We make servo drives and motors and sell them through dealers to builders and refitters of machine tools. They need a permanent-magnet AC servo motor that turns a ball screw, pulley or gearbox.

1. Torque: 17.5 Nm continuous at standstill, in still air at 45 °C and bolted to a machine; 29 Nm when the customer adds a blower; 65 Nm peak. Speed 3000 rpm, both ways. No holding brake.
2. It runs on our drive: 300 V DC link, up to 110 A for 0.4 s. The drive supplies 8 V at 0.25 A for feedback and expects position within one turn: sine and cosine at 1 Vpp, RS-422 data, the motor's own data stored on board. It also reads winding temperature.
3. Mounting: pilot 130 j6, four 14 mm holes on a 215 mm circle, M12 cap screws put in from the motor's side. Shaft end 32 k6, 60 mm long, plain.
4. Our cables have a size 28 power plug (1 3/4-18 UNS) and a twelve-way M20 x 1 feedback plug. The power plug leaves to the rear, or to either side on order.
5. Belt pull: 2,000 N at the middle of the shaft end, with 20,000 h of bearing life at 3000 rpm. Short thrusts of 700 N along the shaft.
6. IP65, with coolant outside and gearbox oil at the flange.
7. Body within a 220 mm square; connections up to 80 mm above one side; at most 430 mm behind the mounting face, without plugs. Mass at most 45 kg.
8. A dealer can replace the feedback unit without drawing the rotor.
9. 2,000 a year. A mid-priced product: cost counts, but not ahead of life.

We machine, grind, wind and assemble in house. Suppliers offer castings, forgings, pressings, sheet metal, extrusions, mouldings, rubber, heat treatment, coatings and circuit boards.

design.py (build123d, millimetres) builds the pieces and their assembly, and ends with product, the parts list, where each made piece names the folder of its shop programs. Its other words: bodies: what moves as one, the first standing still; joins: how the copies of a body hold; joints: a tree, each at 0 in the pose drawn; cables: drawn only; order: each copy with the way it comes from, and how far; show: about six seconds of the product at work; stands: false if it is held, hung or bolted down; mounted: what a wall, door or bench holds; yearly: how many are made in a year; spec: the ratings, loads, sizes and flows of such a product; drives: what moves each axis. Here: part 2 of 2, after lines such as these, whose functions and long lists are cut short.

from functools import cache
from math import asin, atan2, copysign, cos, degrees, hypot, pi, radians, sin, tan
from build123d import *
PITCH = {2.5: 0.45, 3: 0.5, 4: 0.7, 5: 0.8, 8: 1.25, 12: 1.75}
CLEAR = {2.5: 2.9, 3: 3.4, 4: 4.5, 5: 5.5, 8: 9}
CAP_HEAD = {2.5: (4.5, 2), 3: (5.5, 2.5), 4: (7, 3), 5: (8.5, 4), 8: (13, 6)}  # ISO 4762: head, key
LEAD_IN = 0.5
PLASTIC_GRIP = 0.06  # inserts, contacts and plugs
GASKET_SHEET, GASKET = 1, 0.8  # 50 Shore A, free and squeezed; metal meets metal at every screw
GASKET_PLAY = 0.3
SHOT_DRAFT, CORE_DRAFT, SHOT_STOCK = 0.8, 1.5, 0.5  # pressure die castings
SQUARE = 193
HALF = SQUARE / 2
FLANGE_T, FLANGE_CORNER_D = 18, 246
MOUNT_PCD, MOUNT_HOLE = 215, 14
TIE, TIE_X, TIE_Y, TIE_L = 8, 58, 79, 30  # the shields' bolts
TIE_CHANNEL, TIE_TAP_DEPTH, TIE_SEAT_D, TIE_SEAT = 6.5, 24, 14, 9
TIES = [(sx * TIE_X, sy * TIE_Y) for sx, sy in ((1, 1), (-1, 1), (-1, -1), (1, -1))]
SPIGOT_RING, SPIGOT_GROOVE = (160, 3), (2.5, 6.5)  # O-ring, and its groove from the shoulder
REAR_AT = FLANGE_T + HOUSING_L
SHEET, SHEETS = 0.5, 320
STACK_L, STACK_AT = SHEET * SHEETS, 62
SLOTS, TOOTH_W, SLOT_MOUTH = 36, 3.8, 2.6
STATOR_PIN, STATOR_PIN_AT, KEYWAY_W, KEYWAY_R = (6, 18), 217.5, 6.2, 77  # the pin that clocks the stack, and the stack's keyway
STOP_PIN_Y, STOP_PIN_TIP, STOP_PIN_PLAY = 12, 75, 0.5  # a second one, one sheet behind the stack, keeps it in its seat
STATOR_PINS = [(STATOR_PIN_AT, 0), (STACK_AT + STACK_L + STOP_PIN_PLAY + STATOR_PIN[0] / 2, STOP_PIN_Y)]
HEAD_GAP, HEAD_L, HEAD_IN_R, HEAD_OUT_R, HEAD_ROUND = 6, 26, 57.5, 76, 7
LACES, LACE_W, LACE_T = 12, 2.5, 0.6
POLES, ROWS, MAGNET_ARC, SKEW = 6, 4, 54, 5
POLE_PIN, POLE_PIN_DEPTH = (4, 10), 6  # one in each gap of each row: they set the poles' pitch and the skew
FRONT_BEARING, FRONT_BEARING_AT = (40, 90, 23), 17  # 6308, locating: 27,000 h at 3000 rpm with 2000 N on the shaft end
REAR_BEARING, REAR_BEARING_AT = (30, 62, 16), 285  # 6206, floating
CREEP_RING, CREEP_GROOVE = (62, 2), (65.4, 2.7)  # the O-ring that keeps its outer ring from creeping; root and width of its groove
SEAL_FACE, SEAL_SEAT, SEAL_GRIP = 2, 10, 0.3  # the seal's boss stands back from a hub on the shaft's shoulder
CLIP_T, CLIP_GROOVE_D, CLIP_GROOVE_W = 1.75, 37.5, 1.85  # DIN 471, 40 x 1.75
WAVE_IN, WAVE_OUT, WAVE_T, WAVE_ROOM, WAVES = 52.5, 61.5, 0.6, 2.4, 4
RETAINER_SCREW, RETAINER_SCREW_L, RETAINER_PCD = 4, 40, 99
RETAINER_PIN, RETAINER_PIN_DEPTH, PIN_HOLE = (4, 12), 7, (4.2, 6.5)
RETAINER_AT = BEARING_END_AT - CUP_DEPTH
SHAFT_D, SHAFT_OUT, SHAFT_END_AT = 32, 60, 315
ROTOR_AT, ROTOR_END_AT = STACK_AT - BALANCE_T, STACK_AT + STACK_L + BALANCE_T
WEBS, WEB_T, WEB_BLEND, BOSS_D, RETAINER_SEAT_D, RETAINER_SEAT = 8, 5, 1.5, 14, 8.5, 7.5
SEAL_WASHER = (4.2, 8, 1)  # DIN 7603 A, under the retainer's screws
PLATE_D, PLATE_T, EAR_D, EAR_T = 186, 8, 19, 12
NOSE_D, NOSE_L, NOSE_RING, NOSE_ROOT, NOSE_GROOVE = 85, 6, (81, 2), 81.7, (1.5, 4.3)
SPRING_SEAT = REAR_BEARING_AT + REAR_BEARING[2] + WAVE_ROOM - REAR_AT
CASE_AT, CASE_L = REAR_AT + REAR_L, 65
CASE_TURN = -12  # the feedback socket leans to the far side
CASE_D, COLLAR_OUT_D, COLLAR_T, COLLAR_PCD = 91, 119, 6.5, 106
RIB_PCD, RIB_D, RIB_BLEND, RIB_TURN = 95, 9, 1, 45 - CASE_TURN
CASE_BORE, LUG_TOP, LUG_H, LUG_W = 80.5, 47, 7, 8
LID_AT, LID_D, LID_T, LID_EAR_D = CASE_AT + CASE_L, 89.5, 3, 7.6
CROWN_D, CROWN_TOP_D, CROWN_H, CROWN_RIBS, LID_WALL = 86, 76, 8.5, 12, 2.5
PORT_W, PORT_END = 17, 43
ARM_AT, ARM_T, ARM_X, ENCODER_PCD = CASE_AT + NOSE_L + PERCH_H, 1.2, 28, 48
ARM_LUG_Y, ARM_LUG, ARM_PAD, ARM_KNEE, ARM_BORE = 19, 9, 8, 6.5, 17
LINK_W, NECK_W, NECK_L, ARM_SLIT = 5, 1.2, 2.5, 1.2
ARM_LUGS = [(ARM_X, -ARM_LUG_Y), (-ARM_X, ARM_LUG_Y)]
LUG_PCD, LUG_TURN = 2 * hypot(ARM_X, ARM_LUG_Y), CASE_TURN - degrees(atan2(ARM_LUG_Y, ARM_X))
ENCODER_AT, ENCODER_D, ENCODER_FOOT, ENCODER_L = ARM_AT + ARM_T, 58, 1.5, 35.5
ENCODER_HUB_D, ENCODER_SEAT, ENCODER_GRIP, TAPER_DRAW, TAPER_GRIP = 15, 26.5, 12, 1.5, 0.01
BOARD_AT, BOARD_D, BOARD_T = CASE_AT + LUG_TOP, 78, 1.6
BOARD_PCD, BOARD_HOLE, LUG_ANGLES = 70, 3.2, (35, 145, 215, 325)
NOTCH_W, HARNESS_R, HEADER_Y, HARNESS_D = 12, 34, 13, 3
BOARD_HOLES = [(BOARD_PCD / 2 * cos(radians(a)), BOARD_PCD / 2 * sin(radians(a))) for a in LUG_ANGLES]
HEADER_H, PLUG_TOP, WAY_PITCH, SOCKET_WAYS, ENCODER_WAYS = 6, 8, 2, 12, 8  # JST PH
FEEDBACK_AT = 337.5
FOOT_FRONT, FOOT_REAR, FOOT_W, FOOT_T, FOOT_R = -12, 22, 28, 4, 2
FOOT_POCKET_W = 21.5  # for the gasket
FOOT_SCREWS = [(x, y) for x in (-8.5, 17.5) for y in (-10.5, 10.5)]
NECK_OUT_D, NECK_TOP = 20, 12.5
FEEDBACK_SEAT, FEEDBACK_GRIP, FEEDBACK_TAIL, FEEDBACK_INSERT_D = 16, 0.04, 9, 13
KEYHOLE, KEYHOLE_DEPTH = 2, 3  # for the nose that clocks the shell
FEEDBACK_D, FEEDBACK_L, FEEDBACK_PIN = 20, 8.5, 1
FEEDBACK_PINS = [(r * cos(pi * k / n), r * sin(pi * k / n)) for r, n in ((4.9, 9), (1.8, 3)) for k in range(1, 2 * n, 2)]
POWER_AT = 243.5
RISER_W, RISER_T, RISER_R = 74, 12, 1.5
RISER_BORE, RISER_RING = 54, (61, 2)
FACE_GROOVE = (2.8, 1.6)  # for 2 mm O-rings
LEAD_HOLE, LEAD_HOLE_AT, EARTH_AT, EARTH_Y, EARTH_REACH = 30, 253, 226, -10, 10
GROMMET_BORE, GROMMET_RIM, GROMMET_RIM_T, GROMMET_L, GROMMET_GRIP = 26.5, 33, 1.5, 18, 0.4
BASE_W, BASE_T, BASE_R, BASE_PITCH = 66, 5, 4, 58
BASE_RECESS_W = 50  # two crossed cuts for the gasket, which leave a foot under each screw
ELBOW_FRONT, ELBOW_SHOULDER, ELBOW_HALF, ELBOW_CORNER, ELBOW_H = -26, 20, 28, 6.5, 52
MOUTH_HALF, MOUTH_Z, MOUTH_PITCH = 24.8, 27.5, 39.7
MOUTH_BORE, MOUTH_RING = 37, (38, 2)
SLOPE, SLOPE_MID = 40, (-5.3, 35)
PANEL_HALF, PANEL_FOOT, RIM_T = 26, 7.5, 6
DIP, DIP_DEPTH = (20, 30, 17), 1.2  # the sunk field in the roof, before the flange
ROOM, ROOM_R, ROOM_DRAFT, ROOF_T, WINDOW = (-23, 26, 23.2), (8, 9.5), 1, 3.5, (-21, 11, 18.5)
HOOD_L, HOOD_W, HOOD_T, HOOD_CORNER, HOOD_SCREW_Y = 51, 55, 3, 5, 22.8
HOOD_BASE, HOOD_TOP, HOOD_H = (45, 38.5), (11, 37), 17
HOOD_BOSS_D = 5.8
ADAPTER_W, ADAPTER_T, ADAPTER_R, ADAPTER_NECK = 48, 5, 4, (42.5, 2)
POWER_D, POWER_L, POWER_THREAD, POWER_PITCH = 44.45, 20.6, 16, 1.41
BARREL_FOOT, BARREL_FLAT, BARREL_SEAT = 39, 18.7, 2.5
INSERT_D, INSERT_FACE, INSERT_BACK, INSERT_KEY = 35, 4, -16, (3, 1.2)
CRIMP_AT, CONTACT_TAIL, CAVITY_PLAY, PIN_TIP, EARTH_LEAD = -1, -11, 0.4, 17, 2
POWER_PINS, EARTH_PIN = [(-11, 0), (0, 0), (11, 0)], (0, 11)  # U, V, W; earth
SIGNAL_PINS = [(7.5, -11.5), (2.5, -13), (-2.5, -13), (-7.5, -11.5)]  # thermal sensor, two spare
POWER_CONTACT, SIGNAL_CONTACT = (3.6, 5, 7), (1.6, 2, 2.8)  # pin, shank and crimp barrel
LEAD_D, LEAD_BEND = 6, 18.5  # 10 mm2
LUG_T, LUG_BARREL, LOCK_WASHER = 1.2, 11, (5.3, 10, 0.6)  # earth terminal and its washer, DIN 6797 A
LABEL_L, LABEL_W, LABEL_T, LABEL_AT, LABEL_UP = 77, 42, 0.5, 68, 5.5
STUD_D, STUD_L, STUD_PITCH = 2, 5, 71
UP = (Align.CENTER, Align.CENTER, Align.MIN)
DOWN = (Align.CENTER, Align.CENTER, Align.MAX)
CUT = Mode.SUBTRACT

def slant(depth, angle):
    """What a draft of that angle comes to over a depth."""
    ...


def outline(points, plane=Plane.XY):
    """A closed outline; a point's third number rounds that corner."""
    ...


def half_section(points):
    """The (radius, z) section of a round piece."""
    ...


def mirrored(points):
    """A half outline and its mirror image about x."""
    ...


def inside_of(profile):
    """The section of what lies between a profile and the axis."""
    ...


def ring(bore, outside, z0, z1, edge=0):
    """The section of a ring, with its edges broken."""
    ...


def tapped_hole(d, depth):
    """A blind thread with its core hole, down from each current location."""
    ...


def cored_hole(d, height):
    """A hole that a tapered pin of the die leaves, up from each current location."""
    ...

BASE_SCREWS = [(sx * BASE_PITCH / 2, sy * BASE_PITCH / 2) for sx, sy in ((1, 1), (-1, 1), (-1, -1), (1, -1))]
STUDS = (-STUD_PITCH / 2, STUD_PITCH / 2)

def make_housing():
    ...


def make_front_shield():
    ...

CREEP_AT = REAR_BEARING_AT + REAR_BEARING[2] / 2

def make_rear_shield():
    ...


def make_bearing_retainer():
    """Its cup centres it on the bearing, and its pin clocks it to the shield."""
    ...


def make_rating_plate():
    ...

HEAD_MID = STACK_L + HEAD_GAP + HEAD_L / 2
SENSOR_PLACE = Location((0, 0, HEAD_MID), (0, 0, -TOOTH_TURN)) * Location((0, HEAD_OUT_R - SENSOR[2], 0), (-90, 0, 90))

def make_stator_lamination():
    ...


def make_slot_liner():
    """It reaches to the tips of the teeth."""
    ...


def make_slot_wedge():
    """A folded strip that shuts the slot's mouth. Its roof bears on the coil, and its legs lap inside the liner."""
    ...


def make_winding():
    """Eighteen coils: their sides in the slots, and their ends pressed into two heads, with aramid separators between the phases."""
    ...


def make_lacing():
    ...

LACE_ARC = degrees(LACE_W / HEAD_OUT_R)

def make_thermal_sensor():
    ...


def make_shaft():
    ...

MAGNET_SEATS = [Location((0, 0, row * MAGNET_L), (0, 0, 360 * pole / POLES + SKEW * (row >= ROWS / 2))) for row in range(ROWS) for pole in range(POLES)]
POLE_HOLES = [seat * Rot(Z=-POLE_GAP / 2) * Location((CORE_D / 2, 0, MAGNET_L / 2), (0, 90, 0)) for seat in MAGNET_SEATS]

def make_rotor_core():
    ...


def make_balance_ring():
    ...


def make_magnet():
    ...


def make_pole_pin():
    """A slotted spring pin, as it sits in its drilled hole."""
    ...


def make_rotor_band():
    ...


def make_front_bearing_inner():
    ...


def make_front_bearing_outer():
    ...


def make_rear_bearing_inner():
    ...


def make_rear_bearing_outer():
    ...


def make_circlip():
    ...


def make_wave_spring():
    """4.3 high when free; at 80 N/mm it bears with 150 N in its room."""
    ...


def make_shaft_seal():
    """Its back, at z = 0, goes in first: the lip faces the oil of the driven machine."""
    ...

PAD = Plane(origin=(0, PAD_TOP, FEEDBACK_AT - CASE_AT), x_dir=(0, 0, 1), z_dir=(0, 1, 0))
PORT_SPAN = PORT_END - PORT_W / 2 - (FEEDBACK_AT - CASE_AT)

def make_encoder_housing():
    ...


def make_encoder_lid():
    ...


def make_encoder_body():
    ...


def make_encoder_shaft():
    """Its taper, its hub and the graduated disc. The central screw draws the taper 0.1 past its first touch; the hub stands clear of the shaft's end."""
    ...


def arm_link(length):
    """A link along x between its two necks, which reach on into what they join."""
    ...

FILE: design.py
def make_torque_arm():
    """A cross-slide of one sheet: two parallel links join the floating middle to the shield, and two at right angles join it to the encoder.
    Torque loads the links along their length (10,500 Nm/rad); run-out only bends their necks (55 and 195 N/mm, 20 N/mm along the axis)."""
    top = ENCODER_PCD / 2
    pads = [(0, top), (0, -top)]
    with BuildPart() as arm:
        with BuildSketch() as blank:
            Rectangle(2 * (ARM_X - LINK_W / 2 - ARM_SLIT), 2 * (top - LINK_W / 2 - ARM_SLIT))
            for d, places in ((ARM_PAD, pads), (ARM_LUG, ARM_LUGS)):
                with Locations(*places):
                    Circle(d / 2 + ARM_SLIT, mode=CUT)
            with PolarLocations(0, 2):
                with Locations((ARM_X - ARM_KNEE, top - ARM_KNEE)):
                    Rectangle(ARM_KNEE + LINK_W / 2, ARM_KNEE + LINK_W / 2, align=Align.MIN)
                with Locations(pads[0]):
                    Circle(ARM_PAD / 2)
                    add(Pos(ARM_PAD / 2) * arm_link(ARM_X - ARM_KNEE - ARM_PAD / 2))
                with Locations(Location(ARM_LUGS[0], 90)):
                    Circle(ARM_LUG / 2)
                    add(Pos(ARM_LUG / 2) * arm_link(top - ARM_KNEE + ARM_LUG_Y - ARM_LUG / 2))
            fillet(blank.vertices(), NECK_W / 2)
            Circle(ARM_BORE / 2, mode=CUT)
            for screw, places in ((3, pads), (4, ARM_LUGS)):
                with Locations(*places):
                    Circle(CLEAR[screw] / 2, mode=CUT)
        extrude(amount=ARM_T)
    return arm.part


def make_feedback_board():
    with BuildPart() as board:
        with BuildSketch():
            Circle(BOARD_D / 2)
            with PolarLocations(BOARD_D / 2, 2, 90):
                RectangleRounded(2 * (BOARD_D / 2 - HARNESS_R + HARNESS_D), NOTCH_W, 2, mode=CUT)
            with Locations(*BOARD_HOLES):
                Circle(BOARD_HOLE / 2, mode=CUT)
        extrude(amount=BOARD_T)
    return board.part


def header(ways):
    length = (ways - 1) * WAY_PITCH
    with BuildPart() as shroud:
        Box(length + 3.9, 4.5, HEADER_H, align=UP)
        with Locations((0, 0, 1.5)):
            Box(length + 2.9, 3.5, HEADER_H, align=UP, mode=CUT)
            with Locations((0, 2, 0)):
                Box(length - 2, 1, HEADER_H, align=UP, mode=CUT)
    return shroud.part


def plug(ways):
    length = (ways - 1) * WAY_PITCH
    with BuildPart() as body:
        with Locations((0, 0, 1.5)):
            Box(length + 2.9 + PLASTIC_GRIP, 3.5 + PLASTIC_GRIP, PLUG_TOP - 1.5, align=UP)
            with Locations((0, 1.75, 0)):
                Box(length - 2.2, 1, PLUG_TOP - 1.5, align=UP)  # the key
        with Locations((0, 0, PLUG_TOP)):
            Box(length + 3.8, 4.5, 1, align=DOWN)
    return body.part


def make_socket_header():
    return header(SOCKET_WAYS)


def make_socket_plug():
    return plug(SOCKET_WAYS)


def make_encoder_header():
    return header(ENCODER_WAYS)


def make_encoder_plug():
    return plug(ENCODER_WAYS)


def make_feedback_plate():
    with BuildPart() as plate:
        with BuildSketch():
            with Locations(((FOOT_FRONT + FOOT_REAR) / 2, 0)):
                RectangleRounded(FOOT_REAR - FOOT_FRONT, FOOT_W, FOOT_R)
        extrude(amount=FOOT_T)
        Cylinder(NECK_OUT_D / 2, NECK_TOP, align=UP)
        with BuildSketch():
            with Locations((PORT_SPAN / 2, 0)):
                SlotCenterToCenter(PORT_SPAN, FOOT_POCKET_W)
        extrude(amount=GASKET, mode=CUT)
        Hole(FEEDBACK_SEAT / 2)
        with Locations((FEEDBACK_SEAT / 2, 0, NECK_TOP)):
            Hole(KEYHOLE / 2, KEYHOLE_DEPTH)
        with Locations(*FOOT_SCREWS):
            Hole(CLEAR[2.5] / 2)
    return plate.part


def make_feedback_gasket():
    with BuildPart() as gasket:
        with BuildSketch():
            with Locations((PORT_SPAN / 2, 0)):
                SlotCenterToCenter(PORT_SPAN, FOOT_POCKET_W - GASKET_PLAY)
                SlotCenterToCenter(PORT_SPAN, PORT_W, mode=CUT)
        extrude(amount=GASKET_SHEET)
    return gasket.part


def coupling_thread(d, pitch, z0, z1):
    """The crests of a bought socket's coupling thread."""
    crest = ((d / 2 - 0.55 * pitch, 0), (d / 2, pitch / 2))
    return [*((r, z0 + k * pitch + z) for k in range(int((z1 - z0) / pitch)) for r, z in crest), (crest[0][0], z1)]


def make_feedback_socket():
    bore, tail = FEEDBACK_INSERT_D / 2, (FEEDBACK_SEAT + FEEDBACK_GRIP) / 2
    with BuildPart() as shell:
        revolve(half_section([(bore, -FEEDBACK_TAIL), (tail - LEAD_IN, -FEEDBACK_TAIL), (tail, 1 - FEEDBACK_TAIL), (tail, 0), (FEEDBACK_D / 2, 0), (FEEDBACK_D / 2, 1.5),
                              *coupling_thread(FEEDBACK_D, 1, 2, FEEDBACK_L), (8.2, FEEDBACK_L), (8.2, 1), (6, 1), (6, 0), (bore, 0)]), Axis.Z)
        with Locations((8.2, 0, 1)):
            Box(1.6, 1.5, FEEDBACK_L - 2, align=UP)  # the plug's key
        with Locations((bore, 0, 0)):
            Box(1.2, 1.5, FEEDBACK_TAIL, align=DOWN)  # the insert's key
        with Locations((FEEDBACK_SEAT / 2, 0, 0)):
            Cylinder(KEYHOLE / 2 - 0.05, KEYHOLE_DEPTH - LEAD_IN, align=DOWN)  # the nose that clocks it in the plate
    return shell.part


def make_feedback_insert():
    with BuildPart() as insert:
        Cylinder((FEEDBACK_INSERT_D + PLASTIC_GRIP) / 2, FEEDBACK_TAIL, align=DOWN)
        with Locations((FEEDBACK_INSERT_D / 2, 0, 0)):
            Box(1.4, 1.6, FEEDBACK_TAIL, align=DOWN, mode=CUT)
        with Locations(*FEEDBACK_PINS):
            Hole((FEEDBACK_PIN - PLASTIC_GRIP) / 2)
    return insert.part


def make_feedback_contact():
    with BuildPart() as contact:
        revolve(half_section([(0, -11), (0.8, -11), (0.8, -FEEDBACK_TAIL), (FEEDBACK_PIN / 2, -FEEDBACK_TAIL), (FEEDBACK_PIN / 2, 6.5, 0.3), (0, 6.5)]), Axis.Z)
    return contact.part


# ---------------------------------------------------------------- power connection

SPLIT = Plane(origin=(SLOPE_MID[0], 0, SLOPE_MID[1]), x_dir=(cos(radians(SLOPE)), 0, sin(radians(SLOPE))), z_dir=(-sin(radians(SLOPE)), 0, cos(radians(SLOPE))))
MOUTH = Plane(origin=(BASE_W / 2, 0, MOUTH_Z), x_dir=(0, 1, 0), z_dir=(1, 0, 0))
MOUTH_SCREWS = [(sx * MOUTH_PITCH / 2, sy * MOUTH_PITCH / 2) for sx, sy in ((1, 1), (-1, 1), (-1, -1), (1, -1))]
HOOD_SCREWS = [(0, -HOOD_SCREW_Y), (0, HOOD_SCREW_Y)]
MOUTH_TAP_DEPTH, HOOD_TAP_DEPTH = 6, 7


def face_groove(o_ring):
    """The section of an O-ring's groove in the face z = 0."""
    return ring(o_ring[0], o_ring[0] + 2 * FACE_GROOVE[0], 0, FACE_GROOVE[1])


def make_riser():
    with BuildPart() as riser:
        with BuildSketch():
            RectangleRounded(RISER_W, RISER_W, RISER_R)
            Circle(RISER_BORE / 2, mode=CUT)
        extrude(amount=RISER_T)
        revolve(face_groove(RISER_RING), Axis.Z, mode=CUT)
        with Locations(*BASE_SCREWS):
            Hole(CLEAR[4] / 2)
    return riser.part


def rounded_room(size, radius, z):
    with BuildSketch(Plane.XY.offset(z)) as room:
        with Locations(((size[0] + size[1]) / 2, 0)):
            RectangleRounded(size[1] - size[0], 2 * size[2], radius)
    return room.sketch


def lead_room(z):
    """Its rear corners are fuller, to keep the flange's screws blind."""
    front, rear, half = ROOM
    return outline(mirrored([(rear, half, ROOM_R[1]), (front, half, ROOM_R[0])]), Plane.XY.offset(z))


@cache
def elbow_core():
    """The room for the leads, and the window under the lid."""
    with BuildPart() as window:
        extrude(rounded_room(WINDOW, 4, 2 * BASE_T), ELBOW_H, taper=CORE_DRAFT)
        split(bisect_by=SPLIT.offset(SHOT_STOCK), keep=Keep.BOTTOM)
    with BuildPart() as core:
        extrude(lead_room(-SHOT_STOCK), ELBOW_H - ROOF_T + SHOT_STOCK, taper=ROOM_DRAFT)
        split(bisect_by=SPLIT.offset(-ROOF_T), keep=Keep.BOTTOM)
        with BuildSketch(Plane.XY.offset(SLOPE_MID[1] - 9.5)):  # bosses for the lid's screws
            with Locations(*[(SLOPE_MID[0] + 3, y * 1.1) for _, y in HOOD_SCREWS]):
                RectangleRounded(13, 11, 3)
        extrude(amount=18, taper=-2.5, mode=CUT)
        add(window.part)
    return core.part


def elbow_panel(side):
    """The sunk field under the rim, on the plane of its floor."""
    rim = lambda x: SLOPE_MID[1] + slant(x - SLOPE_MID[0], SLOPE) - RIM_T / cos(radians(SLOPE))
    x0, x1 = ELBOW_FRONT + 2, ELBOW_SHOULDER + 2.5
    return outline([(x0, PANEL_FOOT), (x1, PANEL_FOOT), (x1, rim(x1)), (x0, rim(x0))], Plane.XZ.offset(-side * PANEL_HALF))


def mouth_core(length):
    """The cored way to the socket, out to that length beyond the mouth."""
    depth = BASE_W / 2 - ELBOW_SHOULDER
    with BuildPart() as core:
        with Locations(MOUTH.offset(-depth)):
            Cone(MOUTH_BORE / 2 - slant(depth, 3), MOUTH_BORE / 2 + slant(length, 3), depth + length, align=UP)
    return core.part


@cache
def elbow_casting():
    s = SHOT_STOCK
    mouth = BASE_W / 2 + s + slant(ELBOW_H - BASE_T, SHOT_DRAFT)
    step = ELBOW_HALF - MOUTH_HALF
    with BuildPart() as casting:
        extrude(rounded_room((-BASE_W / 2, mouth + slant(BASE_T + s, 2), BASE_W / 2), BASE_R, -s), BASE_T + s, taper=2)
        extrude(outline(mirrored([(ELBOW_FRONT, ELBOW_HALF - ELBOW_CORNER), (ELBOW_FRONT + ELBOW_CORNER, ELBOW_HALF), (ELBOW_SHOULDER, ELBOW_HALF),
                                  (ELBOW_SHOULDER + step, MOUTH_HALF), (mouth, MOUTH_HALF)])[::-1], Plane.XY.offset(BASE_T)), ELBOW_H - BASE_T, taper=SHOT_DRAFT)
        chamfer(casting.edges().group_by(Axis.Z)[-1].filter_by(lambda e: ELBOW_FRONT + 10 < e.center().X < BASE_W / 2), 0.8)
        with Locations(SPLIT.offset(s)):
            Box(HOOD_L + 12, 2 * BASE_W, ELBOW_H, align=UP, mode=CUT)
        for side in (-1, 1):
            extrude(elbow_panel(side), ELBOW_HALF - PANEL_HALF + 1, dir=(0, side, 0), mode=CUT)
        extrude(rounded_room(DIP, 2, ELBOW_H), -DIP_DEPTH, taper=20, mode=CUT)
        add(elbow_core(), mode=CUT)
        add(mouth_core(3), mode=CUT)
        with Locations(*[(x, y, -s) for x, y in BASE_SCREWS]):
            cored_hole(CLEAR[4], BASE_T + s)
    return casting.part


def make_elbow():
    with BuildPart() as elbow:
        add(elbow_casting())
        split(bisect_by=Plane.XY, keep=Keep.TOP)
        split(bisect_by=MOUTH, keep=Keep.BOTTOM)
        with PolarLocations(0, 2, angular_range=180):
            Box(2 * BASE_W, BASE_RECESS_W, GASKET, align=UP, mode=CUT)
        with Locations(SPLIT):
            Box(HOOD_L + 12, 2 * BASE_W, ELBOW_H, align=UP, mode=CUT)
            with Locations(*HOOD_SCREWS):
                tapped_hole(3, HOOD_TAP_DEPTH)
        with Locations(MOUTH):
            with Locations(*MOUTH_SCREWS):
                tapped_hole(3, MOUTH_TAP_DEPTH)
    return elbow.part


def make_elbow_gasket():
    """It lies between the elbow's four feet."""
    with BuildPart() as gasket:
        with BuildSketch():
            with PolarLocations(0, 2, angular_range=180):
                Rectangle(BASE_W - 1, BASE_RECESS_W - GASKET_PLAY)
            add(lead_room(0), mode=CUT)
        extrude(amount=GASKET_SHEET)
    return gasket.part


def hood_outline():
    x, y = HOOD_L / 2, HOOD_W / 2
    return outline(mirrored([(x, y - HOOD_CORNER, 2), (x - HOOD_CORNER, y, 2), (HOOD_CORNER - x, y, 2), (-x, y - HOOD_CORNER, 2)]))


def hood_level(length, width, z):
    with BuildSketch(Plane.XY.offset(z)) as level:
        RectangleRounded(length, width, 2)
    return level.sketch


HOOD_MOUTH = (HOOD_BASE[0] - 5.5, HOOD_BASE[1] - 2 * LID_WALL + 0.3)


def hood_core():
    """The hollow of the elbow's lid."""
    with BuildPart() as core:
        loft([hood_level(*HOOD_MOUTH, 0), hood_level(HOOD_MOUTH[0] - 0.4, HOOD_MOUTH[1] - 0.4, LID_WALL),
              hood_level(HOOD_TOP[0] - 1.5, HOOD_TOP[1] - 2 * LID_WALL, HOOD_H - LID_WALL)], ruled=True)
    return core.part


def make_elbow_lid():
    with BuildPart() as lid:
        extrude(hood_outline(), HOOD_T, taper=3)
        loft([hood_level(*HOOD_BASE, HOOD_T), hood_level(*HOOD_TOP, HOOD_H)], ruled=True)
        fillet(lid.edges().group_by(Axis.Z)[-1], 1)
        add(hood_core(), mode=CUT)
        with Locations(*HOOD_SCREWS):
            cored_hole(CLEAR[3], HOOD_T)
            # bosses that stand on the elbow, and set the gasket's squeeze
            Cone(HOOD_BOSS_D / 2 - slant(GASKET, 5), HOOD_BOSS_D / 2, GASKET, align=DOWN)
            Cone(CLEAR[3] / 2 + slant(GASKET, 5), CLEAR[3] / 2, GASKET, align=DOWN, mode=CUT)
    return lid.part


def lid_gasket_outline():
    with BuildSketch() as gasket:
        add(hood_outline())
        RectangleRounded(*HOOD_MOUTH, 2, mode=CUT)
        with Locations(*HOOD_SCREWS):
            Circle((HOOD_BOSS_D + GASKET_PLAY) / 2, mode=CUT)
    return gasket.sketch


def make_lid_gasket():
    with BuildPart() as gasket:
        extrude(lid_gasket_outline(), GASKET_SHEET)
    return gasket.part


def barrel_foot():
    """Its flat clocks the receptacle's barrel in the flange."""
    with BuildSketch() as foot:
        Circle(BARREL_FOOT / 2)
        with Locations((0, -BARREL_FLAT)):
            Rectangle(BARREL_FOOT, BARREL_FOOT, align=(Align.CENTER, Align.MAX), mode=CUT)
    return foot.sketch


def make_socket_flange():
    """The receptacle's square flange; z = 0 lies on the elbow."""
    neck_d, neck_h = ADAPTER_NECK
    with BuildPart() as flange:
        with BuildSketch():
            RectangleRounded(ADAPTER_W, ADAPTER_W, ADAPTER_R)
        extrude(amount=ADAPTER_T)
        Cylinder(neck_d / 2, ADAPTER_T + neck_h, align=UP)
        Hole(INSERT_D / 2 + 0.2)
        with BuildSketch(Plane.XY.offset(ADAPTER_T - BARREL_SEAT)):
            add(barrel_foot())
        extrude(amount=BARREL_SEAT + neck_h, mode=CUT)
        revolve(face_groove(MOUTH_RING), Axis.Z, mode=CUT)
        with Locations(*MOUTH_SCREWS):
            Hole(CLEAR[3] / 2)
    return flange.part


def make_power_socket():
    """The receptacle's barrel; z = 0 is the flange's outer face."""
    bore, seat, (neck_d, neck_h) = POWER_D / 2 - 2.5, INSERT_D / 2, ADAPTER_NECK
    with BuildPart() as shell:
        with BuildSketch(Plane.XY.offset(-BARREL_SEAT)):
            add(barrel_foot())
            Circle(seat, mode=CUT)
        extrude(amount=BARREL_SEAT + neck_h)
        revolve(half_section([(seat, neck_h), (neck_d / 2, neck_h), (neck_d / 2, POWER_L - POWER_THREAD - 0.5), *coupling_thread(POWER_D, POWER_PITCH, POWER_L - POWER_THREAD, POWER_L),
                              (bore, POWER_L), (bore, INSERT_FACE + 1), (seat - 0.8, INSERT_FACE + 1), (seat - 0.8, INSERT_FACE), (seat, INSERT_FACE)]), Axis.Z)
        with Locations((0, bore, INSERT_FACE + 1)):
            Box(3, 3, POWER_L - INSERT_FACE - 3, align=UP)  # the plug's key
        with Locations((0, seat, -BARREL_SEAT)):
            Box(*INSERT_KEY, BARREL_SEAT + INSERT_FACE, align=UP)
    return shell.part


def make_power_insert():
    """The contacts click in from behind, each into its own cavity."""
    with BuildPart() as insert:
        with Locations((0, 0, INSERT_BACK)):
            Cylinder((INSERT_D + PLASTIC_GRIP) / 2, INSERT_FACE - INSERT_BACK, align=UP)
        with Locations((0, INSERT_D / 2, -BARREL_SEAT)):
            Box(INSERT_KEY[0] + 0.1, INSERT_KEY[1] + 0.2, BARREL_SEAT + INSERT_FACE, align=UP, mode=CUT)
        for (pin, shank, barrel), places in ((POWER_CONTACT, [*POWER_PINS, EARTH_PIN]), (SIGNAL_CONTACT, SIGNAL_PINS)):
            with Locations(*[(x, y, CRIMP_AT) for x, y in places]):
                Cylinder((barrel + CAVITY_PLAY) / 2, CRIMP_AT - INSERT_BACK, align=DOWN, mode=CUT)
                Cylinder((shank - PLASTIC_GRIP) / 2, INSERT_FACE - CRIMP_AT - 1, align=UP, mode=CUT)
                Hole(pin / 2 + 0.05)
    return insert.part


def contact(pin, shank, barrel, tip=PIN_TIP):
    step = INSERT_FACE - 1.2
    with BuildPart() as body:
        revolve(half_section([(0, CONTACT_TAIL), (barrel / 2, CONTACT_TAIL), (barrel / 2, CRIMP_AT), (shank / 2, CRIMP_AT), (shank / 2, step), (pin / 2, step),
                              (pin / 2, tip, 0.4 * pin), (0, tip)]), Axis.Z)
    return body.part


def make_power_contact():
    return contact(*POWER_CONTACT)


def make_earth_contact():
    """It mates first and parts last."""
    return contact(*POWER_CONTACT, PIN_TIP + EARTH_LEAD)


def make_signal_contact():
    return contact(*SIGNAL_CONTACT)


def make_lead_grommet():
    bore, outside = GROMMET_BORE / 2, (LEAD_HOLE + GROMMET_GRIP) / 2
    with BuildPart() as grommet:
        revolve(half_section([(bore, -GROMMET_L), (outside - 0.6, -GROMMET_L), (outside, 1.5 - GROMMET_L), (outside, 0), (GROMMET_RIM / 2, 0),
                              (GROMMET_RIM / 2, GROMMET_RIM_T), (bore, GROMMET_RIM_T, 1)]), Axis.Z)
    return grommet.part


def make_earth_lug():
    with BuildPart() as lug:
        with BuildSketch():
            Circle(5)
            with Locations((0, EARTH_REACH / 2)):
                SlotCenterToCenter(EARTH_REACH, 7.6, rotation=90)
            Circle(LOCK_WASHER[0] / 2, mode=CUT)
        extrude(amount=LUG_T)
        with Locations((0, EARTH_REACH, LUG_T)):
            Cylinder(3.7, LUG_BARREL, align=UP)
    return lug.part


def make_lock_washer():
    bore, outside, thickness = LOCK_WASHER
    with BuildPart() as washer:
        with BuildSketch():
            Circle(outside / 2)
            Circle(bore / 2, mode=CUT)
            with PolarLocations(outside / 2, 8):
                Rectangle(2.4, 1.4, mode=CUT)
        extrude(amount=thickness)
    return washer.part


# ---------------------------------------------------------------- standard parts

def make_cap_screw(d, length):
    head, key = CAP_HEAD[d]
    tip = min(0.12 * d, 0.6)
    with BuildPart() as screw:
        revolve(inside_of([(d / 2 - tip, -length), (d / 2, tip - length), (d / 2, 0), (head / 2, 0), (head / 2, 0.9 * d), (head / 2 - 0.09 * d, d)]), Axis.Z)
        with BuildSketch(Plane.XY.offset(d)):
            RegularPolygon(key / 2, 6, major_radius=False)
        extrude(amount=-0.55 * d, mode=CUT)
    return screw.part


def make_dowel(d, length):
    edge = d / 10
    with BuildPart() as dowel:
        revolve(inside_of([(d / 2 - edge, 0), (d / 2, edge), (d / 2, length - edge), (d / 2 - edge, length)]), Axis.Z)
    return dowel.part


def make_o_ring(bore, cord):
    with BuildPart() as o_ring:
        Torus((bore + cord) / 2, cord / 2)
    return o_ring.part


def make_sealing_washer():
    bore, outside, thickness = SEAL_WASHER
    with BuildPart() as washer:
        revolve(ring(bore, outside, 0, thickness), Axis.Z)
    return washer.part


def make_drive_stud():
    with BuildPart() as stud:
        revolve(half_section([(0, -STUD_L), (STUD_D / 2 - 0.3, -STUD_L), (STUD_D / 2 + 0.02, 0.6 - STUD_L), (STUD_D / 2 + 0.02, 0), (1.85, 0), (1.85, 1.3, 1.2), (0, 1.3)]), Axis.Z)
    return stud.part


# ---------------------------------------------------------------- places

def on_axis(station, turn=0):
    return Location(Plane(origin=(station, 0, HALF), x_dir=(0, 1, 0), z_dir=(1, 0, 0))) * Location((0, 0, 0), (0, 0, turn))


def at(x=0, y=0, z=0):
    return Location((x, y, z))


def round_axis(station, pcd, count, turn=0):
    return [on_axis(station, turn + 360 * k / count) * at(pcd / 2) for k in range(count)]


HEAD_FORWARD = Location((0, 0, 0), (180, 0, 0))
GASKET_SINK = (GASKET - GASKET_SHEET) / 2
RISER = at(POWER_AT, 0, SQUARE)
ELBOW = RISER * at(z=RISER_T)
HOOD = ELBOW * Location(SPLIT) * at(z=GASKET)
ADAPTER = ELBOW * Location(MOUTH)
SOCKET = ADAPTER * at(z=ADAPTER_T)
CASE = on_axis(CASE_AT, CASE_TURN)
BOARD = CASE * at(z=LUG_TOP)
FOOT = CASE * Location(PAD)
FEEDBACK = FOOT * at(z=NECK_TOP)
LABEL = Location((LABEL_AT, -HALF, HALF + LABEL_UP), (90, 0, 0))
EARTH = at(EARTH_AT, EARTH_Y, SQUARE)
SOCKET_HEADER = BOARD * at(0, HEADER_Y, BOARD_T)
ENCODER_HEADER = BOARD * Location((0, -HEADER_Y, BOARD_T), (0, 0, 180))
RETAINER_SCREWS = round_axis(RETAINER_SEAT - SEAL_WASHER[2], RETAINER_PCD, 4, 45)
MAGNETS = [on_axis(STACK_AT) * seat for seat in MAGNET_SEATS]
POLE_PINS = [on_axis(STACK_AT) * hole * at(z=-POLE_PIN_DEPTH) for hole in POLE_HOLES]
LACINGS = [on_axis(STACK_AT + z, 360 * (k + 0.5) / LACES - LACE_ARC / 2) for z in (STACK_L - HEAD_MID, HEAD_MID) for k in range(LACES)]

if __name__ == "__main__":
    lamination, liner, wedge, lacing, magnet, balance_ring = make_stator_lamination(), make_slot_liner(), make_slot_wedge(), make_lacing(), make_magnet(), make_balance_ring()
    screw = cache(make_cap_screw)
    o_ring = cache(make_o_ring)
    sealing_washer, pole_pin = make_sealing_washer(), make_pole_pin()
    stud, power_contact, signal_contact, feedback_contact = make_drive_stud(), make_power_contact(), make_signal_contact(), make_feedback_contact()
    assembly = Compound(children=[
        on_axis(FLANGE_T) * make_housing(),  # Housing-1
        on_axis(0) * make_front_shield(),  # Front shield-1
        on_axis(REAR_AT) * make_rear_shield(),  # Rear shield-1
        *[on_axis(z) * o_ring(*SPIGOT_RING) for z in (FLANGE_T + sum(SPIGOT_GROOVE) / 2, REAR_AT - sum(SPIGOT_GROOVE) / 2)],  # Shield O-ring
        *[end * at(*p) * screw(TIE, TIE_L) for end in (on_axis(TIE_SEAT) * HEAD_FORWARD, on_axis(REAR_AT + EAR_T)) for p in TIES],  # Shield bolt
        LABEL * make_rating_plate(),  # Rating plate-1
        *[LABEL * at(x, 0, LABEL_T) * stud for x in STUDS],  # Drive stud
        *[at(*p, HALF + tip) * make_dowel(*STATOR_PIN) for p, tip in zip(STATOR_PINS, (KEYWAY_R + LEAD_IN, STOP_PIN_TIP))],  # Stator pin
        *[on_axis(STACK_AT + k * SHEET) * lamination for k in range(SHEETS)],  # Stator lamination
        *[place * liner for place in round_axis(STACK_AT, 0, SLOTS)],  # Slot liner
        *[place * wedge for place in round_axis(STACK_AT, 0, SLOTS)],  # Slot wedge
        on_axis(STACK_AT) * make_winding(),  # Winding-1
        *[place * lacing for place in LACINGS],  # Lacing
        on_axis(STACK_AT) * SENSOR_PLACE * make_thermal_sensor(),  # Thermal sensor-1
        on_axis(0) * make_shaft(),  # Shaft-1
        on_axis(STACK_AT) * make_rotor_core(),  # Rotor core-1
        *[on_axis(z) * balance_ring for z in (ROTOR_AT, STACK_AT + STACK_L)],  # Balance ring
        *[place * pole_pin for place in POLE_PINS],  # Pole pin
        *[place * magnet for place in MAGNETS],  # Magnet
        on_axis(STACK_AT) * make_rotor_band(),  # Rotor band-1
        on_axis(FRONT_BEARING_AT) * make_front_bearing_inner(),  # Front bearing inner-1
        on_axis(FRONT_BEARING_AT) * make_front_bearing_outer(),  # Front bearing outer-1
        on_axis(FRONT_BEARING_AT - CLIP_T) * make_circlip(),  # Circlip-1
        on_axis(RETAINER_AT) * make_bearing_retainer(),  # Bearing retainer-1
        on_axis(RETAINER_AT + RETAINER_PIN_DEPTH - RETAINER_PIN[1]) * at(RETAINER_PCD / 2) * make_dowel(*RETAINER_PIN),  # Retainer pin-1
        *[place * sealing_washer for place in RETAINER_SCREWS],  # Sealing washer
        *[place * HEAD_FORWARD * screw(RETAINER_SCREW, RETAINER_SCREW_L) for place in RETAINER_SCREWS],  # Retainer screw
        on_axis(SEAL_SEAT) * HEAD_FORWARD * make_shaft_seal(),  # Shaft seal-1
        on_axis(REAR_BEARING_AT) * make_rear_bearing_inner(),  # Rear bearing inner-1
        on_axis(REAR_BEARING_AT) * make_rear_bearing_outer(),  # Rear bearing outer-1
        on_axis(CREEP_AT) * o_ring(*CREEP_RING),  # Bearing O-ring-1
        on_axis(REAR_AT + SPRING_SEAT - WAVE_ROOM / 2) * make_wave_spring(),  # Wave spring-1
        on_axis(ENCODER_AT, CASE_TURN) * make_encoder_body(),  # Encoder body-1
        on_axis(ENCODER_AT) * make_encoder_shaft(),  # Encoder shaft-1
        on_axis(ENCODER_AT + ENCODER_SEAT) * screw(5, 55),  # Encoder screw-1
        on_axis(ARM_AT, CASE_TURN) * make_torque_arm(),  # Torque arm-1
        *[place * HEAD_FORWARD * screw(3, 6) for place in round_axis(ARM_AT, ENCODER_PCD, 2, 90 + CASE_TURN)],  # Encoder foot screw
        *[place * screw(4, 8) for place in round_axis(ENCODER_AT, LUG_PCD, 2, LUG_TURN)],  # Arm screw
        CASE * make_encoder_housing(),  # Encoder housing-1
        *[on_axis(z) * o_ring(*NOSE_RING) for z in (CASE_AT + sum(NOSE_GROOVE) / 2, LID_AT - sum(NOSE_GROOVE) / 2)],  # Encoder O-ring
        *[place * screw(4, 14) for place in round_axis(CASE_AT + COLLAR_T, COLLAR_PCD, 4, 45 + CASE_TURN)],  # Collar screw
        BOARD * make_feedback_board(),  # Feedback board-1
        *[BOARD * at(*p, BOARD_T) * screw(3, 8) for p in BOARD_HOLES],  # Board screw

        SOCKET_HEADER * make_socket_header(),  # Socket header-1
        SOCKET_HEADER * make_socket_plug(),  # Socket plug-1
        ENCODER_HEADER * make_encoder_header(),  # Encoder header-1
        ENCODER_HEADER * make_encoder_plug(),  # Encoder plug-1
        CASE * at(z=CASE_L) * make_encoder_lid(),  # Encoder lid-1
        *[place * screw(3, 10) for place in round_axis(LID_AT + LID_T, RIB_PCD, 4, RIB_TURN + CASE_TURN)],  # Encoder lid screw
        FOOT * at(z=GASKET_SINK) * make_feedback_gasket(),  # Feedback gasket-1
        FOOT * make_feedback_plate(),  # Feedback plate-1
        *[FOOT * at(*p, FOOT_T) * screw(2.5, 8) for p in FOOT_SCREWS],  # Feedback plate screw
        FEEDBACK * make_feedback_socket(),  # Feedback socket-1
        FEEDBACK * make_feedback_insert(),  # Feedback insert-1
        *[FEEDBACK * at(*p) * feedback_contact for p in FEEDBACK_PINS],  # Feedback contact
        at(LEAD_HOLE_AT, 0, SQUARE) * make_lead_grommet(),  # Lead grommet-1
        EARTH * make_earth_lug(),  # Earth lug-1
        EARTH * at(z=LUG_T) * make_lock_washer(),  # Lock washer-1
        EARTH * at(z=LUG_T + LOCK_WASHER[2]) * screw(5, 10),  # Earth screw-1
        RISER * at(z=FACE_GROOVE[1] / 2) * o_ring(*RISER_RING),  # Riser O-ring-1
        RISER * make_riser(),  # Riser-1
        ELBOW * at(z=GASKET_SINK) * make_elbow_gasket(),  # Elbow gasket-1
        ELBOW * make_elbow(),  # Elbow-1
        *[ELBOW * at(*p, BASE_T) * screw(4, 25) for p in BASE_SCREWS],  # Elbow screw
        HOOD * at(z=GASKET_SINK - GASKET) * make_lid_gasket(),  # Lid gasket-1
        HOOD * make_elbow_lid(),  # Elbow lid-1
        *[HOOD * at(*p, HOOD_T) * screw(3, 10) for p in HOOD_SCREWS],  # Elbow lid screw
        ADAPTER * at(z=FACE_GROOVE[1] / 2) * o_ring(*MOUTH_RING),  # Socket O-ring-1
        ADAPTER * make_socket_flange(),  # Socket flange-1
        *[SOCKET * at(*p) * screw(3, 10) for p in MOUTH_SCREWS],  # Socket flange screw
        SOCKET * make_power_socket(),  # Power socket-1
        SOCKET * make_power_insert(),  # Power insert-1
        *[SOCKET * at(*p) * power_contact for p in POWER_PINS],  # Power contact
        SOCKET * at(*EARTH_PIN) * make_earth_contact(),  # Earth contact-1
        *[SOCKET * at(*p) * signal_contact for p in SIGNAL_PINS],  # Signal contact
    ])


# ---------------------------------------------------------------- product

def copies(name, count):
    return [f"{name}-{k + 1}" for k in range(count)]


def made(name, material, finish, **more):
    return {name: {"folder": name.lower().replace(" ", "_"), "material": material, "finish": finish, **more}}


def bought(name, what, finish, material=None, grams=None, **more):
    return {name: {"bought": what, "finish": finish, **({"material": material} if material else {}), **({"grams": grams} if grams else {}), **more}}


def thread(d, pitch, start, end, male=False):
    return {"male": male, "d": d, "pitch": pitch, "from": list(start), "to": list(end)}


def put(names, way=None, travel=30, **more):
    return {"put": [names] if isinstance(names, str) else names, **({"from": list(way), "travel": travel} if way else {}), **more}


def lead(d, finish, *points):
    return {"d": d, "finish": finish, "through": [["stator", list(p), list(way)] for p, way in points]}


def into_socket(x, pin, bend, y=None):
    """Up through the elbow at that station, and round into a contact's cavity."""
    end = (SOCKET * at(*pin, CONTACT_TAIL)).position
    y = end.Y if y is None else y
    run = [((x + bend, y, end.Z), REAR)] if x + bend < INSERT_AT - 1 else []
    return [((x, y, end.Z - bend), ABOVE), *run, ((INSERT_AT, end.Y, end.Z), REAR), (tuple(end), REAR)]


def phase_lead(finish, side, r, y, pin):
    """Laced along the rear head's end face at that radius, from that side; it bends off the head and rises through the grommet."""
    face = STACK_AT + HEAD_MID + HEAD_L / 2
    x, reach = face + LACE_T + LEAD_D / 2, r + LEAD_BEND
    leave = asin((LEAD_BEND + side * y) / reach)
    along = [((station, side * r * sin(t), HALF + r * cos(t)), (rise, -side * cos(t), sin(t))) for station, t, rise in ((face - 1.5, leave + radians(26), 0.3), (x, leave, 0))]
    return lead(LEAD_D, finish, *along, ((x, y, HALF + reach * cos(leave)), ABOVE), *into_socket(INSERT_AT - LEAD_BEND, pin, LEAD_BEND))


def sensor_lead(station, pin):
    """It rises from the rear head, and passes between two phases."""
    y = POWER_PINS[2][0] / 2
    return lead(1.5, "white rubber", ((station, y, HALF + HEAD_OUT_R - 0.5), ABOVE), *into_socket(station, pin, 8, y))


def through_window(pin):
    """A contact's way out of its cavity and through the elbow's window; the low ones are lifted over the sill."""
    back, lift = PIN_TIP + EARTH_LEAD - INSERT_BACK + 1, max(-pin[1], 0)
    return [[-back, 0, 0], [0, 0, lift], [-back, 0, 0]] if lift else [[-2 * back, 0, 0]]


def in_case(station, height):
    return (CASE * at(0, height, station - CASE_AT)).position


def board_loop(side):
    """Through the board's notch and over to the plug on that side."""
    top, bend = BOARD_AT + BOARD_T + PLUG_TOP, (HARNESS_R - HEADER_Y) / 2
    return [(in_case(top, side * HARNESS_R), REAR), (in_case(top + bend, side * (HEADER_Y + bend)), OFF_PAD * -side), (in_case(top, side * HEADER_Y), FRONT)]


FRONT, REAR, ABOVE, NEAR = (-1, 0, 0), (1, 0, 0), (0, 0, 1), (0, -1, 0)
OFF_HOOD, OFF_PAD = SPLIT.z_dir, Plane(FOOT).z_dir
INSERT_AT = (SOCKET * at(z=INSERT_BACK)).position.X
BLACK, SCREW_BLACK, RUBBER = "#30302d paint", "blackened steel", "black rubber"
LAMINATIONS, LINERS, WEDGES, MAGNET_COPIES = copies("Stator lamination", SHEETS), copies("Slot liner", SLOTS), copies("Slot wedge", SLOTS), copies("Magnet", POLES * ROWS)
POLE_PIN_COPIES, PHASE_CONTACTS, SIGNAL_CONTACTS = copies("Pole pin", POLES * ROWS), copies("Power contact", 3), copies("Signal contact", 4)
RECEPTACLE_NAME = "square-flange power receptacle size 28, 1 3/4-18 UNS coupling, keyed, IP67"
ENCODER_NAME = "optical sine-cosine encoder 58 mm, 512 lines, single-turn absolute, 1:10 taper shaft, 5 V 0.6 W"

product = {
    "name": "AC servo motor",
    "yearly": 2000,
    "pieces": {
        **made("Housing", "aluminium 6063-T6", BLACK),
        **made("Front shield", "aluminium A356", BLACK),
        **made("Rear shield", "aluminium A356", BLACK),
        **made("Rating plate", "aluminium 5052-H32", "#1e1e1e paint"),
        **made("Stator lamination", "electrical steel M400-50A", "steel"),
        **made("Shaft", "steel C45", "steel"),
        **made("Rotor core", "structural steel S355", "steel"),
        **made("Balance ring", "stainless steel 303", "stainless steel"),
        **made("Bearing retainer", "structural steel S355", "zinc steel"),
        **made("Torque arm", "stainless spring steel 301", "stainless steel"),
        **made("Encoder housing", "aluminium A380", BLACK),
        **made("Encoder lid", "aluminium A380", BLACK),
        **made("Feedback board", "FR4", "green plastic"),
        **made("Feedback plate", "aluminium 6061-T6", BLACK),
        **made("Feedback gasket", "rubber NBR", RUBBER),
        **made("Riser", "aluminium 6061-T6", BLACK),
        **made("Elbow gasket", "rubber NBR", RUBBER),
        **made("Elbow", "aluminium A380", BLACK),
        **made("Lid gasket", "rubber NBR", RUBBER),
        **made("Elbow lid", "aluminium A380", BLACK),
        # Wire and cord are bought; the maker winds the winding and the rotor band in place
        **bought("Winding", "enamelled copper wire, class F, wound three-phase in star for 28 A, with phase separators, impregnated", "copper", "copper", 4600),
        **bought("Slot liner", "aramid paper slot liner 0.25 mm, class F", "#e8dfc0 plastic", "aramid paper", 1.4, flexible=True),
        **bought("Slot wedge", "folded aramid paper slot wedge 0.4 mm, class F", "#d9c89a plastic", "aramid paper", 0.6, flexible=True),
        **bought("Lacing", "polyester lacing cord 2.5 mm", "#e8dfc0 plastic", "polyester cord", 0.2),
        **bought("Thermal sensor", "winding thermistor NTC, 155 C", "white plastic", "epoxy", 1),
        **bought("Magnet", "La-Co ferrite arc magnet, Br 0.43 T, HcJ 400 kA/m, 54 degrees x 39.9 x 8.45", "#3a3a3c plastic", "ferrite", 70),
        **bought("Pole pin", "spring pin ISO 8752 4 x 10, A2", "stainless steel", "stainless steel 304", 0.6),
        **bought("Rotor band", "aramid banding cord in epoxy", "#c9a93a plastic", "aramid cord", 35),
        **bought("Front bearing inner", "deep-groove ball bearing 6308-2RS C3", "steel", "bearing steel 100Cr6", 300),
        **bought("Front bearing outer", "deep-groove ball bearing 6308-2RS C3", "steel", "bearing steel 100Cr6", 330),
        **bought("Rear bearing inner", "deep-groove ball bearing 6206-2RS C3", "steel", "bearing steel 100Cr6", 90),
        **bought("Rear bearing outer", "deep-groove ball bearing 6206-2RS C3", "steel", "bearing steel 100Cr6", 110),
        **bought("Circlip", "circlip DIN 471 40 x 1.75", SCREW_BLACK, "spring steel", 6, flexible=True),
        **bought("Wave spring", "bearing preload wave spring 61.5 x 52.5 x 0.6, 4 waves, 4.3 free", SCREW_BLACK, "spring steel", 4, flexible=True),
        **bought("Sealing washer", "copper sealing washer DIN 7603 A 4 x 8 x 1", "copper", "copper", 0.3),
        **bought("Shaft seal", "radial shaft seal DIN 3760 A 38 x 52 x 7 FKM", "#5a3222 rubber", "rubber FKM", 10),
        **bought("Encoder body", ENCODER_NAME, "aluminium", "aluminium", 200, threads=[thread(3, PITCH[3], (0, y, 0), (0, y, 7)) for y in (-ENCODER_PCD / 2, ENCODER_PCD / 2)]),
        **bought("Encoder shaft", ENCODER_NAME, "steel", "stainless steel 304", 45),
        **bought("Socket header", "JST PH header B12B-PH-K", "white plastic", "PA6", 0.6),
        **bought("Socket plug", "JST PH plug PHR-12", "white plastic", "PA6", 0.6),
        **bought("Encoder header", "JST PH header B8B-PH-K", "white plastic", "PA6", 0.4),
        **bought("Encoder plug", "JST PH plug PHR-8", "white plastic", "PA6", 0.4),
        **bought("Feedback socket", "circular signal receptacle shell, M20 x 1 coupling, keyed press-in spigot 16", "#b8a46a brass", "brass", 14),
        **bought("Feedback insert", "keyed receptacle insert, 12 ways", "black plastic", "PBT-GF30 V0", 2),
        **bought("Feedback contact", "crimp pin contact 1 mm, 7 A", "gold", "brass", 0.15),
        **bought("Socket flange", RECEPTACLE_NAME, BLACK, "aluminium A380", 18),
        **bought("Power socket", RECEPTACLE_NAME, "#b8a46a brass", "brass", 62),
        **bought("Power insert", "keyed receptacle insert, 3 phases, earth and 4 signal ways in separate cavities, 320 V", "black plastic", "PBT-GF30 V0", 25),
        **bought("Power contact", "crimp pin contact 3.6 mm, 10 mm2, 70 A continuous", "silver", "brass", 5),
        **bought("Earth contact", "leading crimp pin contact 3.6 mm, 10 mm2, 70 A continuous", "silver", "brass", 5),
        **bought("Signal contact", "crimp pin contact 1.6 mm, 13 A", "silver", "brass", 0.8),
        **bought("Lead grommet", "silicone sleeve grommet for a 30 hole, 18 long, 180 C", RUBBER, "rubber silicone", 4),
        **bought("Earth lug", "angled ring terminal M5, 10 mm2", "tin", "copper", 5),
        **bought("Lock washer", "toothed lock washer DIN 6797 A 5.3", "zinc steel", "spring steel", 0.2),
        **bought("Drive stud", "round-head grooved pin ISO 8746 2 x 5", "brass", "brass", 0.2),
        **{name: {"bought": f"ORING {bore}x{cord}", "material": "rubber NBR", "finish": RUBBER} for name, (bore, cord) in {
            "Shield O-ring": SPIGOT_RING, "Encoder O-ring": NOSE_RING, "Riser O-ring": RISER_RING, "Socket O-ring": MOUTH_RING, "Bearing O-ring": CREEP_RING}.items()},
        **{name: {"bought": f"ISO2338 {d}x{length}", "finish": "steel"} for name, (d, length) in {"Stator pin": STATOR_PIN, "Retainer pin": RETAINER_PIN}.items()},
        **{name: {"bought": f"ISO4762 {size}", "finish": SCREW_BLACK} for name, size in {
            "Shield bolt": f"M{TIE}x{TIE_L}", "Retainer screw": f"M{RETAINER_SCREW}x{RETAINER_SCREW_L}", "Encoder screw": "M5x55", "Encoder foot screw": "M3x6", "Arm screw": "M4x8",
            "Collar screw": "M4x14", "Board screw": "M3x8", "Encoder lid screw": "M3x10", "Feedback plate screw": "M2.5x8", "Earth screw": "M5x10", "Elbow screw": "M4x25",
            "Elbow lid screw": "M3x10", "Socket flange screw": "M3x10"}.items()},
    },
    "bodies": {
        "stator": ["Housing-1"],
        "rotor": ["Shaft-1", "Rotor core-1", *copies("Balance ring", 2), *POLE_PIN_COPIES, *MAGNET_COPIES, "Rotor band-1", "Front bearing inner-1", "Rear bearing inner-1",
                  "Circlip-1", "Encoder shaft-1", "Encoder screw-1"],
    },
    "joins": [
        *[[a, b, "weld"] for a, b in zip(LAMINATIONS, LAMINATIONS[1:])],  # six laser seams in the notches
        # A shrink fit: the stack drops along the first pin onto its shoulder in the housing at 150 C. The fit carries the torque; the two pins hold it if the motor overheats.
        *[[name, "Housing-1", "press"] for name in LAMINATIONS],
        *[[name, "Winding-1", "glue"] for name in (*LINERS, "Thermal sensor-1")],  # by the impregnating resin
        *[[wedge, liner, "glue"] for wedge, liner in zip(WEDGES, LINERS)],
        *[[name, LAMINATIONS[0], "glue"] for name in LINERS],  # the resin holds each liner to every lamination
        *[[name, "Winding-1", "tie"] for name in copies("Lacing", 2 * LACES)],
        *[[name, "Shaft-1", "press"] for name in ("Rotor core-1", *copies("Balance ring", 2), "Front bearing inner-1", "Rear bearing inner-1")],  # shrunk on warm
        *[[name, "Rotor core-1", "press"] for name in POLE_PIN_COPIES],
        *[[name, "Rotor core-1", "glue"] for name in MAGNET_COPIES],
        *[["Rotor band-1", name, "glue"] for name in MAGNET_COPIES],
        ["Circlip-1", "Shaft-1", "snap"],
        ["Shaft seal-1", "Front shield-1", "press"],
        ["Retainer pin-1", "Bearing retainer-1", "press"],
        *[[name, "Housing-1", "press"] for name in (*copies("Drive stud", 2), *copies("Stator pin", 2), "Lead grommet-1")],
        # The feedback socket is pressed in with sealant. Every screw goes in with medium threadlocker, but the earth screw, which has its toothed washer.
        ["Feedback socket-1", "Feedback plate-1", "press"],
        *[[f"{end} header-1", "Feedback board-1", "solder"] for end in ("Socket", "Encoder")],
        *[[f"{end} plug-1", f"{end} header-1", "press"] for end in ("Socket", "Encoder")],  # held by their friction locks
        # A ring holds each insert in its shell, and a clip each contact in its insert
        *[[f"{kind} insert-1", f"{kind} socket-1", "press"] for kind in ("Power", "Feedback")],
        *[[name, "Power insert-1", "press"] for name in (*PHASE_CONTACTS, "Earth contact-1", *SIGNAL_CONTACTS)],
        *[[name, "Feedback insert-1", "press"] for name in copies("Feedback contact", SOCKET_WAYS)],
    ],
    "joints": [{"name": "shaft", "type": "hinge", "on": "stator", "moves": "rotor", "at": [FRONT_BEARING_AT + FRONT_BEARING[2] / 2, 0, HALF], "axis": [1, 0, 0]}],
    "drives": [{"joint": "shaft", "by": ["Winding-1", "Magnet-1"], "rated": 17.5, "peak": 65, "speed": 18000, "brake": False}],
    # Motor: three phases from the drive's 300 V link, 28 A (46.4 A with a blower, 110 A peak); power contacts 1 to 3, leads of 10 mm2.
    # The drive gives the peak for 0.4 s at most, which warms a contact by about 1 K, and keeps the rms current to the motor's rating.
    # Earth: the leading contact, a lead of 10 mm2, the lug on the bare housing.
    # Thermal sensor: the drive's temperature input, signal contacts 1 and 2. Contacts 3 and 4 are spare, as there is no brake.
    # Feedback: 8 V, 0.25 A from the drive, through the twelve contacts and their harness to the board; the board gives the encoder 5 V through its harness.
    # Sine and cosine (1 Vpp) and clock and data (RS-422) run as balanced pairs; the memory's two lines pass a bus buffer.
    # The stop circuit lies in the drive, which brakes the motor electrically and then cuts the phases.
    "cables": [
        phase_lead("#202020 rubber", -1, 68, -7, POWER_PINS[0]),
        phase_lead("#7a4a22 rubber", -1, 61, 0, POWER_PINS[1]),
        phase_lead("#8a8a8a rubber", 1, 68, 7, POWER_PINS[2]),
        lead(LEAD_D, "#8fb522 rubber", ((EARTH_AT, EARTH_Y + EARTH_REACH, SQUARE + LUG_T + LUG_BARREL), ABOVE), *into_socket(EARTH_AT, EARTH_PIN, LEAD_BEND)),
        *[sensor_lead(STACK_AT + HEAD_MID + x, pin) for x, pin in zip((2, 4.5), SIGNAL_PINS)],
        lead(HARNESS_D, "grey rubber", ((FEEDBACK * at(z=-11)).position, -OFF_PAD), (in_case(FEEDBACK_AT, HARNESS_R + 12), -OFF_PAD),
             (in_case(FEEDBACK_AT + 12, HARNESS_R), REAR), *board_loop(1)),
        lead(HARNESS_D, "grey rubber", (in_case(ENCODER_AT + ENCODER_L - 4, -HARNESS_R), REAR), *board_loop(-1)),
    ],
    "order": [
        put("Housing-1"), put("Stator pin-1", ABOVE),
        {"group": "wound stator", "steps": [
            put(LAMINATIONS[0]), *[put(name, REAR, 5) for name in LAMINATIONS[1:]],
            put(LINERS, REAR, 170), put("Winding-1", in_place="wound"), put(WEDGES, REAR, 200), put("Thermal sensor-1", Plane(on_axis(0) * SENSOR_PLACE).z_dir, 10), put(copies("Lacing", 2 * LACES), in_place="tied")]},
        # The leads' free ends lie in the stator's bore while it goes in; they are then fed up through the grommet from the open rear end.
        put("@wound stator", REAR, 260), put("Stator pin-2", ABOVE), put("Lead grommet-1", ABOVE),
        {"group": "rotor", "steps": [
            {"group": "core", "steps": [put("Rotor core-1"), *[put(name, Plane(place).z_dir, 15) for name, place in zip(POLE_PIN_COPIES, POLE_PINS)]]},
            {"group": "retainer", "steps": [put("Bearing retainer-1"), put("Retainer pin-1", FRONT, 15)]},
            put("Shaft-1"), put("Balance ring-1", REAR, 270), put("@core", REAR, 260), put("Balance ring-2", REAR, 110),
            *[put(name, Plane(place * Rot(Z=MAGNET_ARC / 2)).x_dir, 25) for name, place in zip(MAGNET_COPIES, MAGNETS)], put("Rotor band-1", in_place="wound"),
            put(["Rear bearing inner-1", "Rear bearing outer-1"], REAR, 40), put("@retainer", FRONT, 115),
            put(["Front bearing inner-1", "Front bearing outer-1"], FRONT, 100), put("Circlip-1", FRONT, 80),
            {"group": "front shield", "steps": [put("Front shield-1"), put("Shield O-ring-1", REAR, 20)]},
            put("@front shield", FRONT, 100), put(copies("Sealing washer", 4), FRONT, 70), put(copies("Retainer screw", 4), FRONT, 110)]},
        put("@rotor", FRONT, 320), put(copies("Shield bolt", 8)[:4], FRONT, 45),
        {"group": "rear shield", "steps": [put("Rear shield-1"), put("Shield O-ring-2", FRONT, 15), put("Encoder O-ring-1", REAR, 15), put("Wave spring-1", FRONT, 40),
                                           put("Bearing O-ring-1", FRONT, 25)]},
        put("@rear shield", REAR, 50), put(copies("Shield bolt", 8)[4:], REAR, 55), put("Shaft seal-1", FRONT, 75),
        # The contacts are crimped onto the leads' free ends, in the open above the housing.
        put("Earth lug-1", ABOVE), put("Lock washer-1", ABOVE), put("Earth screw-1", ABOVE),
        put("Riser O-ring-1", ABOVE), put("Riser-1", ABOVE), put("Elbow gasket-1", ABOVE), put("Elbow-1", ABOVE), put(copies("Elbow screw", 4), ABOVE, 80),
        {"group": "power socket", "steps": [put(["Socket flange-1", "Power socket-1"]), put("Power insert-1", FRONT), put("Socket O-ring-1", FRONT)]},
        put("@power socket", REAR, 70), put(copies("Socket flange screw", 4), REAR, 45),
        # Each lead bows out through the open window while its contact is pushed home; a release tool takes it out the same way.
        *[put(name, path=through_window(pin)) for name, pin in zip((*SIGNAL_CONTACTS, *PHASE_CONTACTS, "Earth contact-1"), (*SIGNAL_PINS, *POWER_PINS, EARTH_PIN))],
        put("Lid gasket-1", OFF_HOOD), put("Elbow lid-1", OFF_HOOD), put(copies("Elbow lid screw", 2), OFF_HOOD),
        {"group": "encoder", "steps": [put(["Encoder body-1", "Encoder shaft-1"]), put("Torque arm-1", FRONT), put(copies("Encoder foot screw", 2), FRONT)]},
        put("@encoder", REAR), put("Encoder screw-1", REAR, 70), put(copies("Arm screw", 2), REAR, 50),
        put("Encoder housing-1", REAR, 60), put(copies("Collar screw", 4), REAR, 80),
        {"group": "feedback socket", "steps": [
            put("Feedback plate-1"), put("Feedback socket-1", OFF_PAD), put("Feedback insert-1", -OFF_PAD), put(copies("Feedback contact", SOCKET_WAYS), -OFF_PAD)]},
        put("Feedback gasket-1", OFF_PAD), put("@feedback socket", OFF_PAD), put(copies("Feedback plate screw", 4), OFF_PAD),
        {"group": "board", "steps": [put("Feedback board-1"), put(["Socket header-1", "Encoder header-1"], REAR, 10)]},
        put("@board", REAR), put(copies("Board screw", 4), REAR), put(["Socket plug-1", "Encoder plug-1"], REAR),
        {"group": "encoder lid", "steps": [put("Encoder lid-1"), put("Encoder O-ring-2", FRONT, 10)]},
        put("@encoder lid", REAR), put(copies("Encoder lid screw", 4), REAR),
        put("Rating plate-1", NEAR), put(copies("Drive stud", 2), NEAR),
    ],
    "show": [{"move": {"shaft": 90}, "seconds": 1}, {"move": {"shaft": 1170}, "seconds": 3, "steady": True}, {"move": {"shaft": 0}, "seconds": 2}],
    "stands": False,
    "mounted": ["Front shield-1"],
    "spec": {
        "grams": 36000,
        "volts": 300,
        "ip": 65,
        "mates": [["Front shield-1", f"PCD {MOUNT_PCD}"]],
        "loads": [{"on": "Shaft-1", "newtons": 2000, "way": [0, 0, -1], "at": [-SHAFT_OUT / 2, 0, HALF]}, {"joint": "shaft", "newton_metres": 65}],  # belt pull and peak torque
    },
}
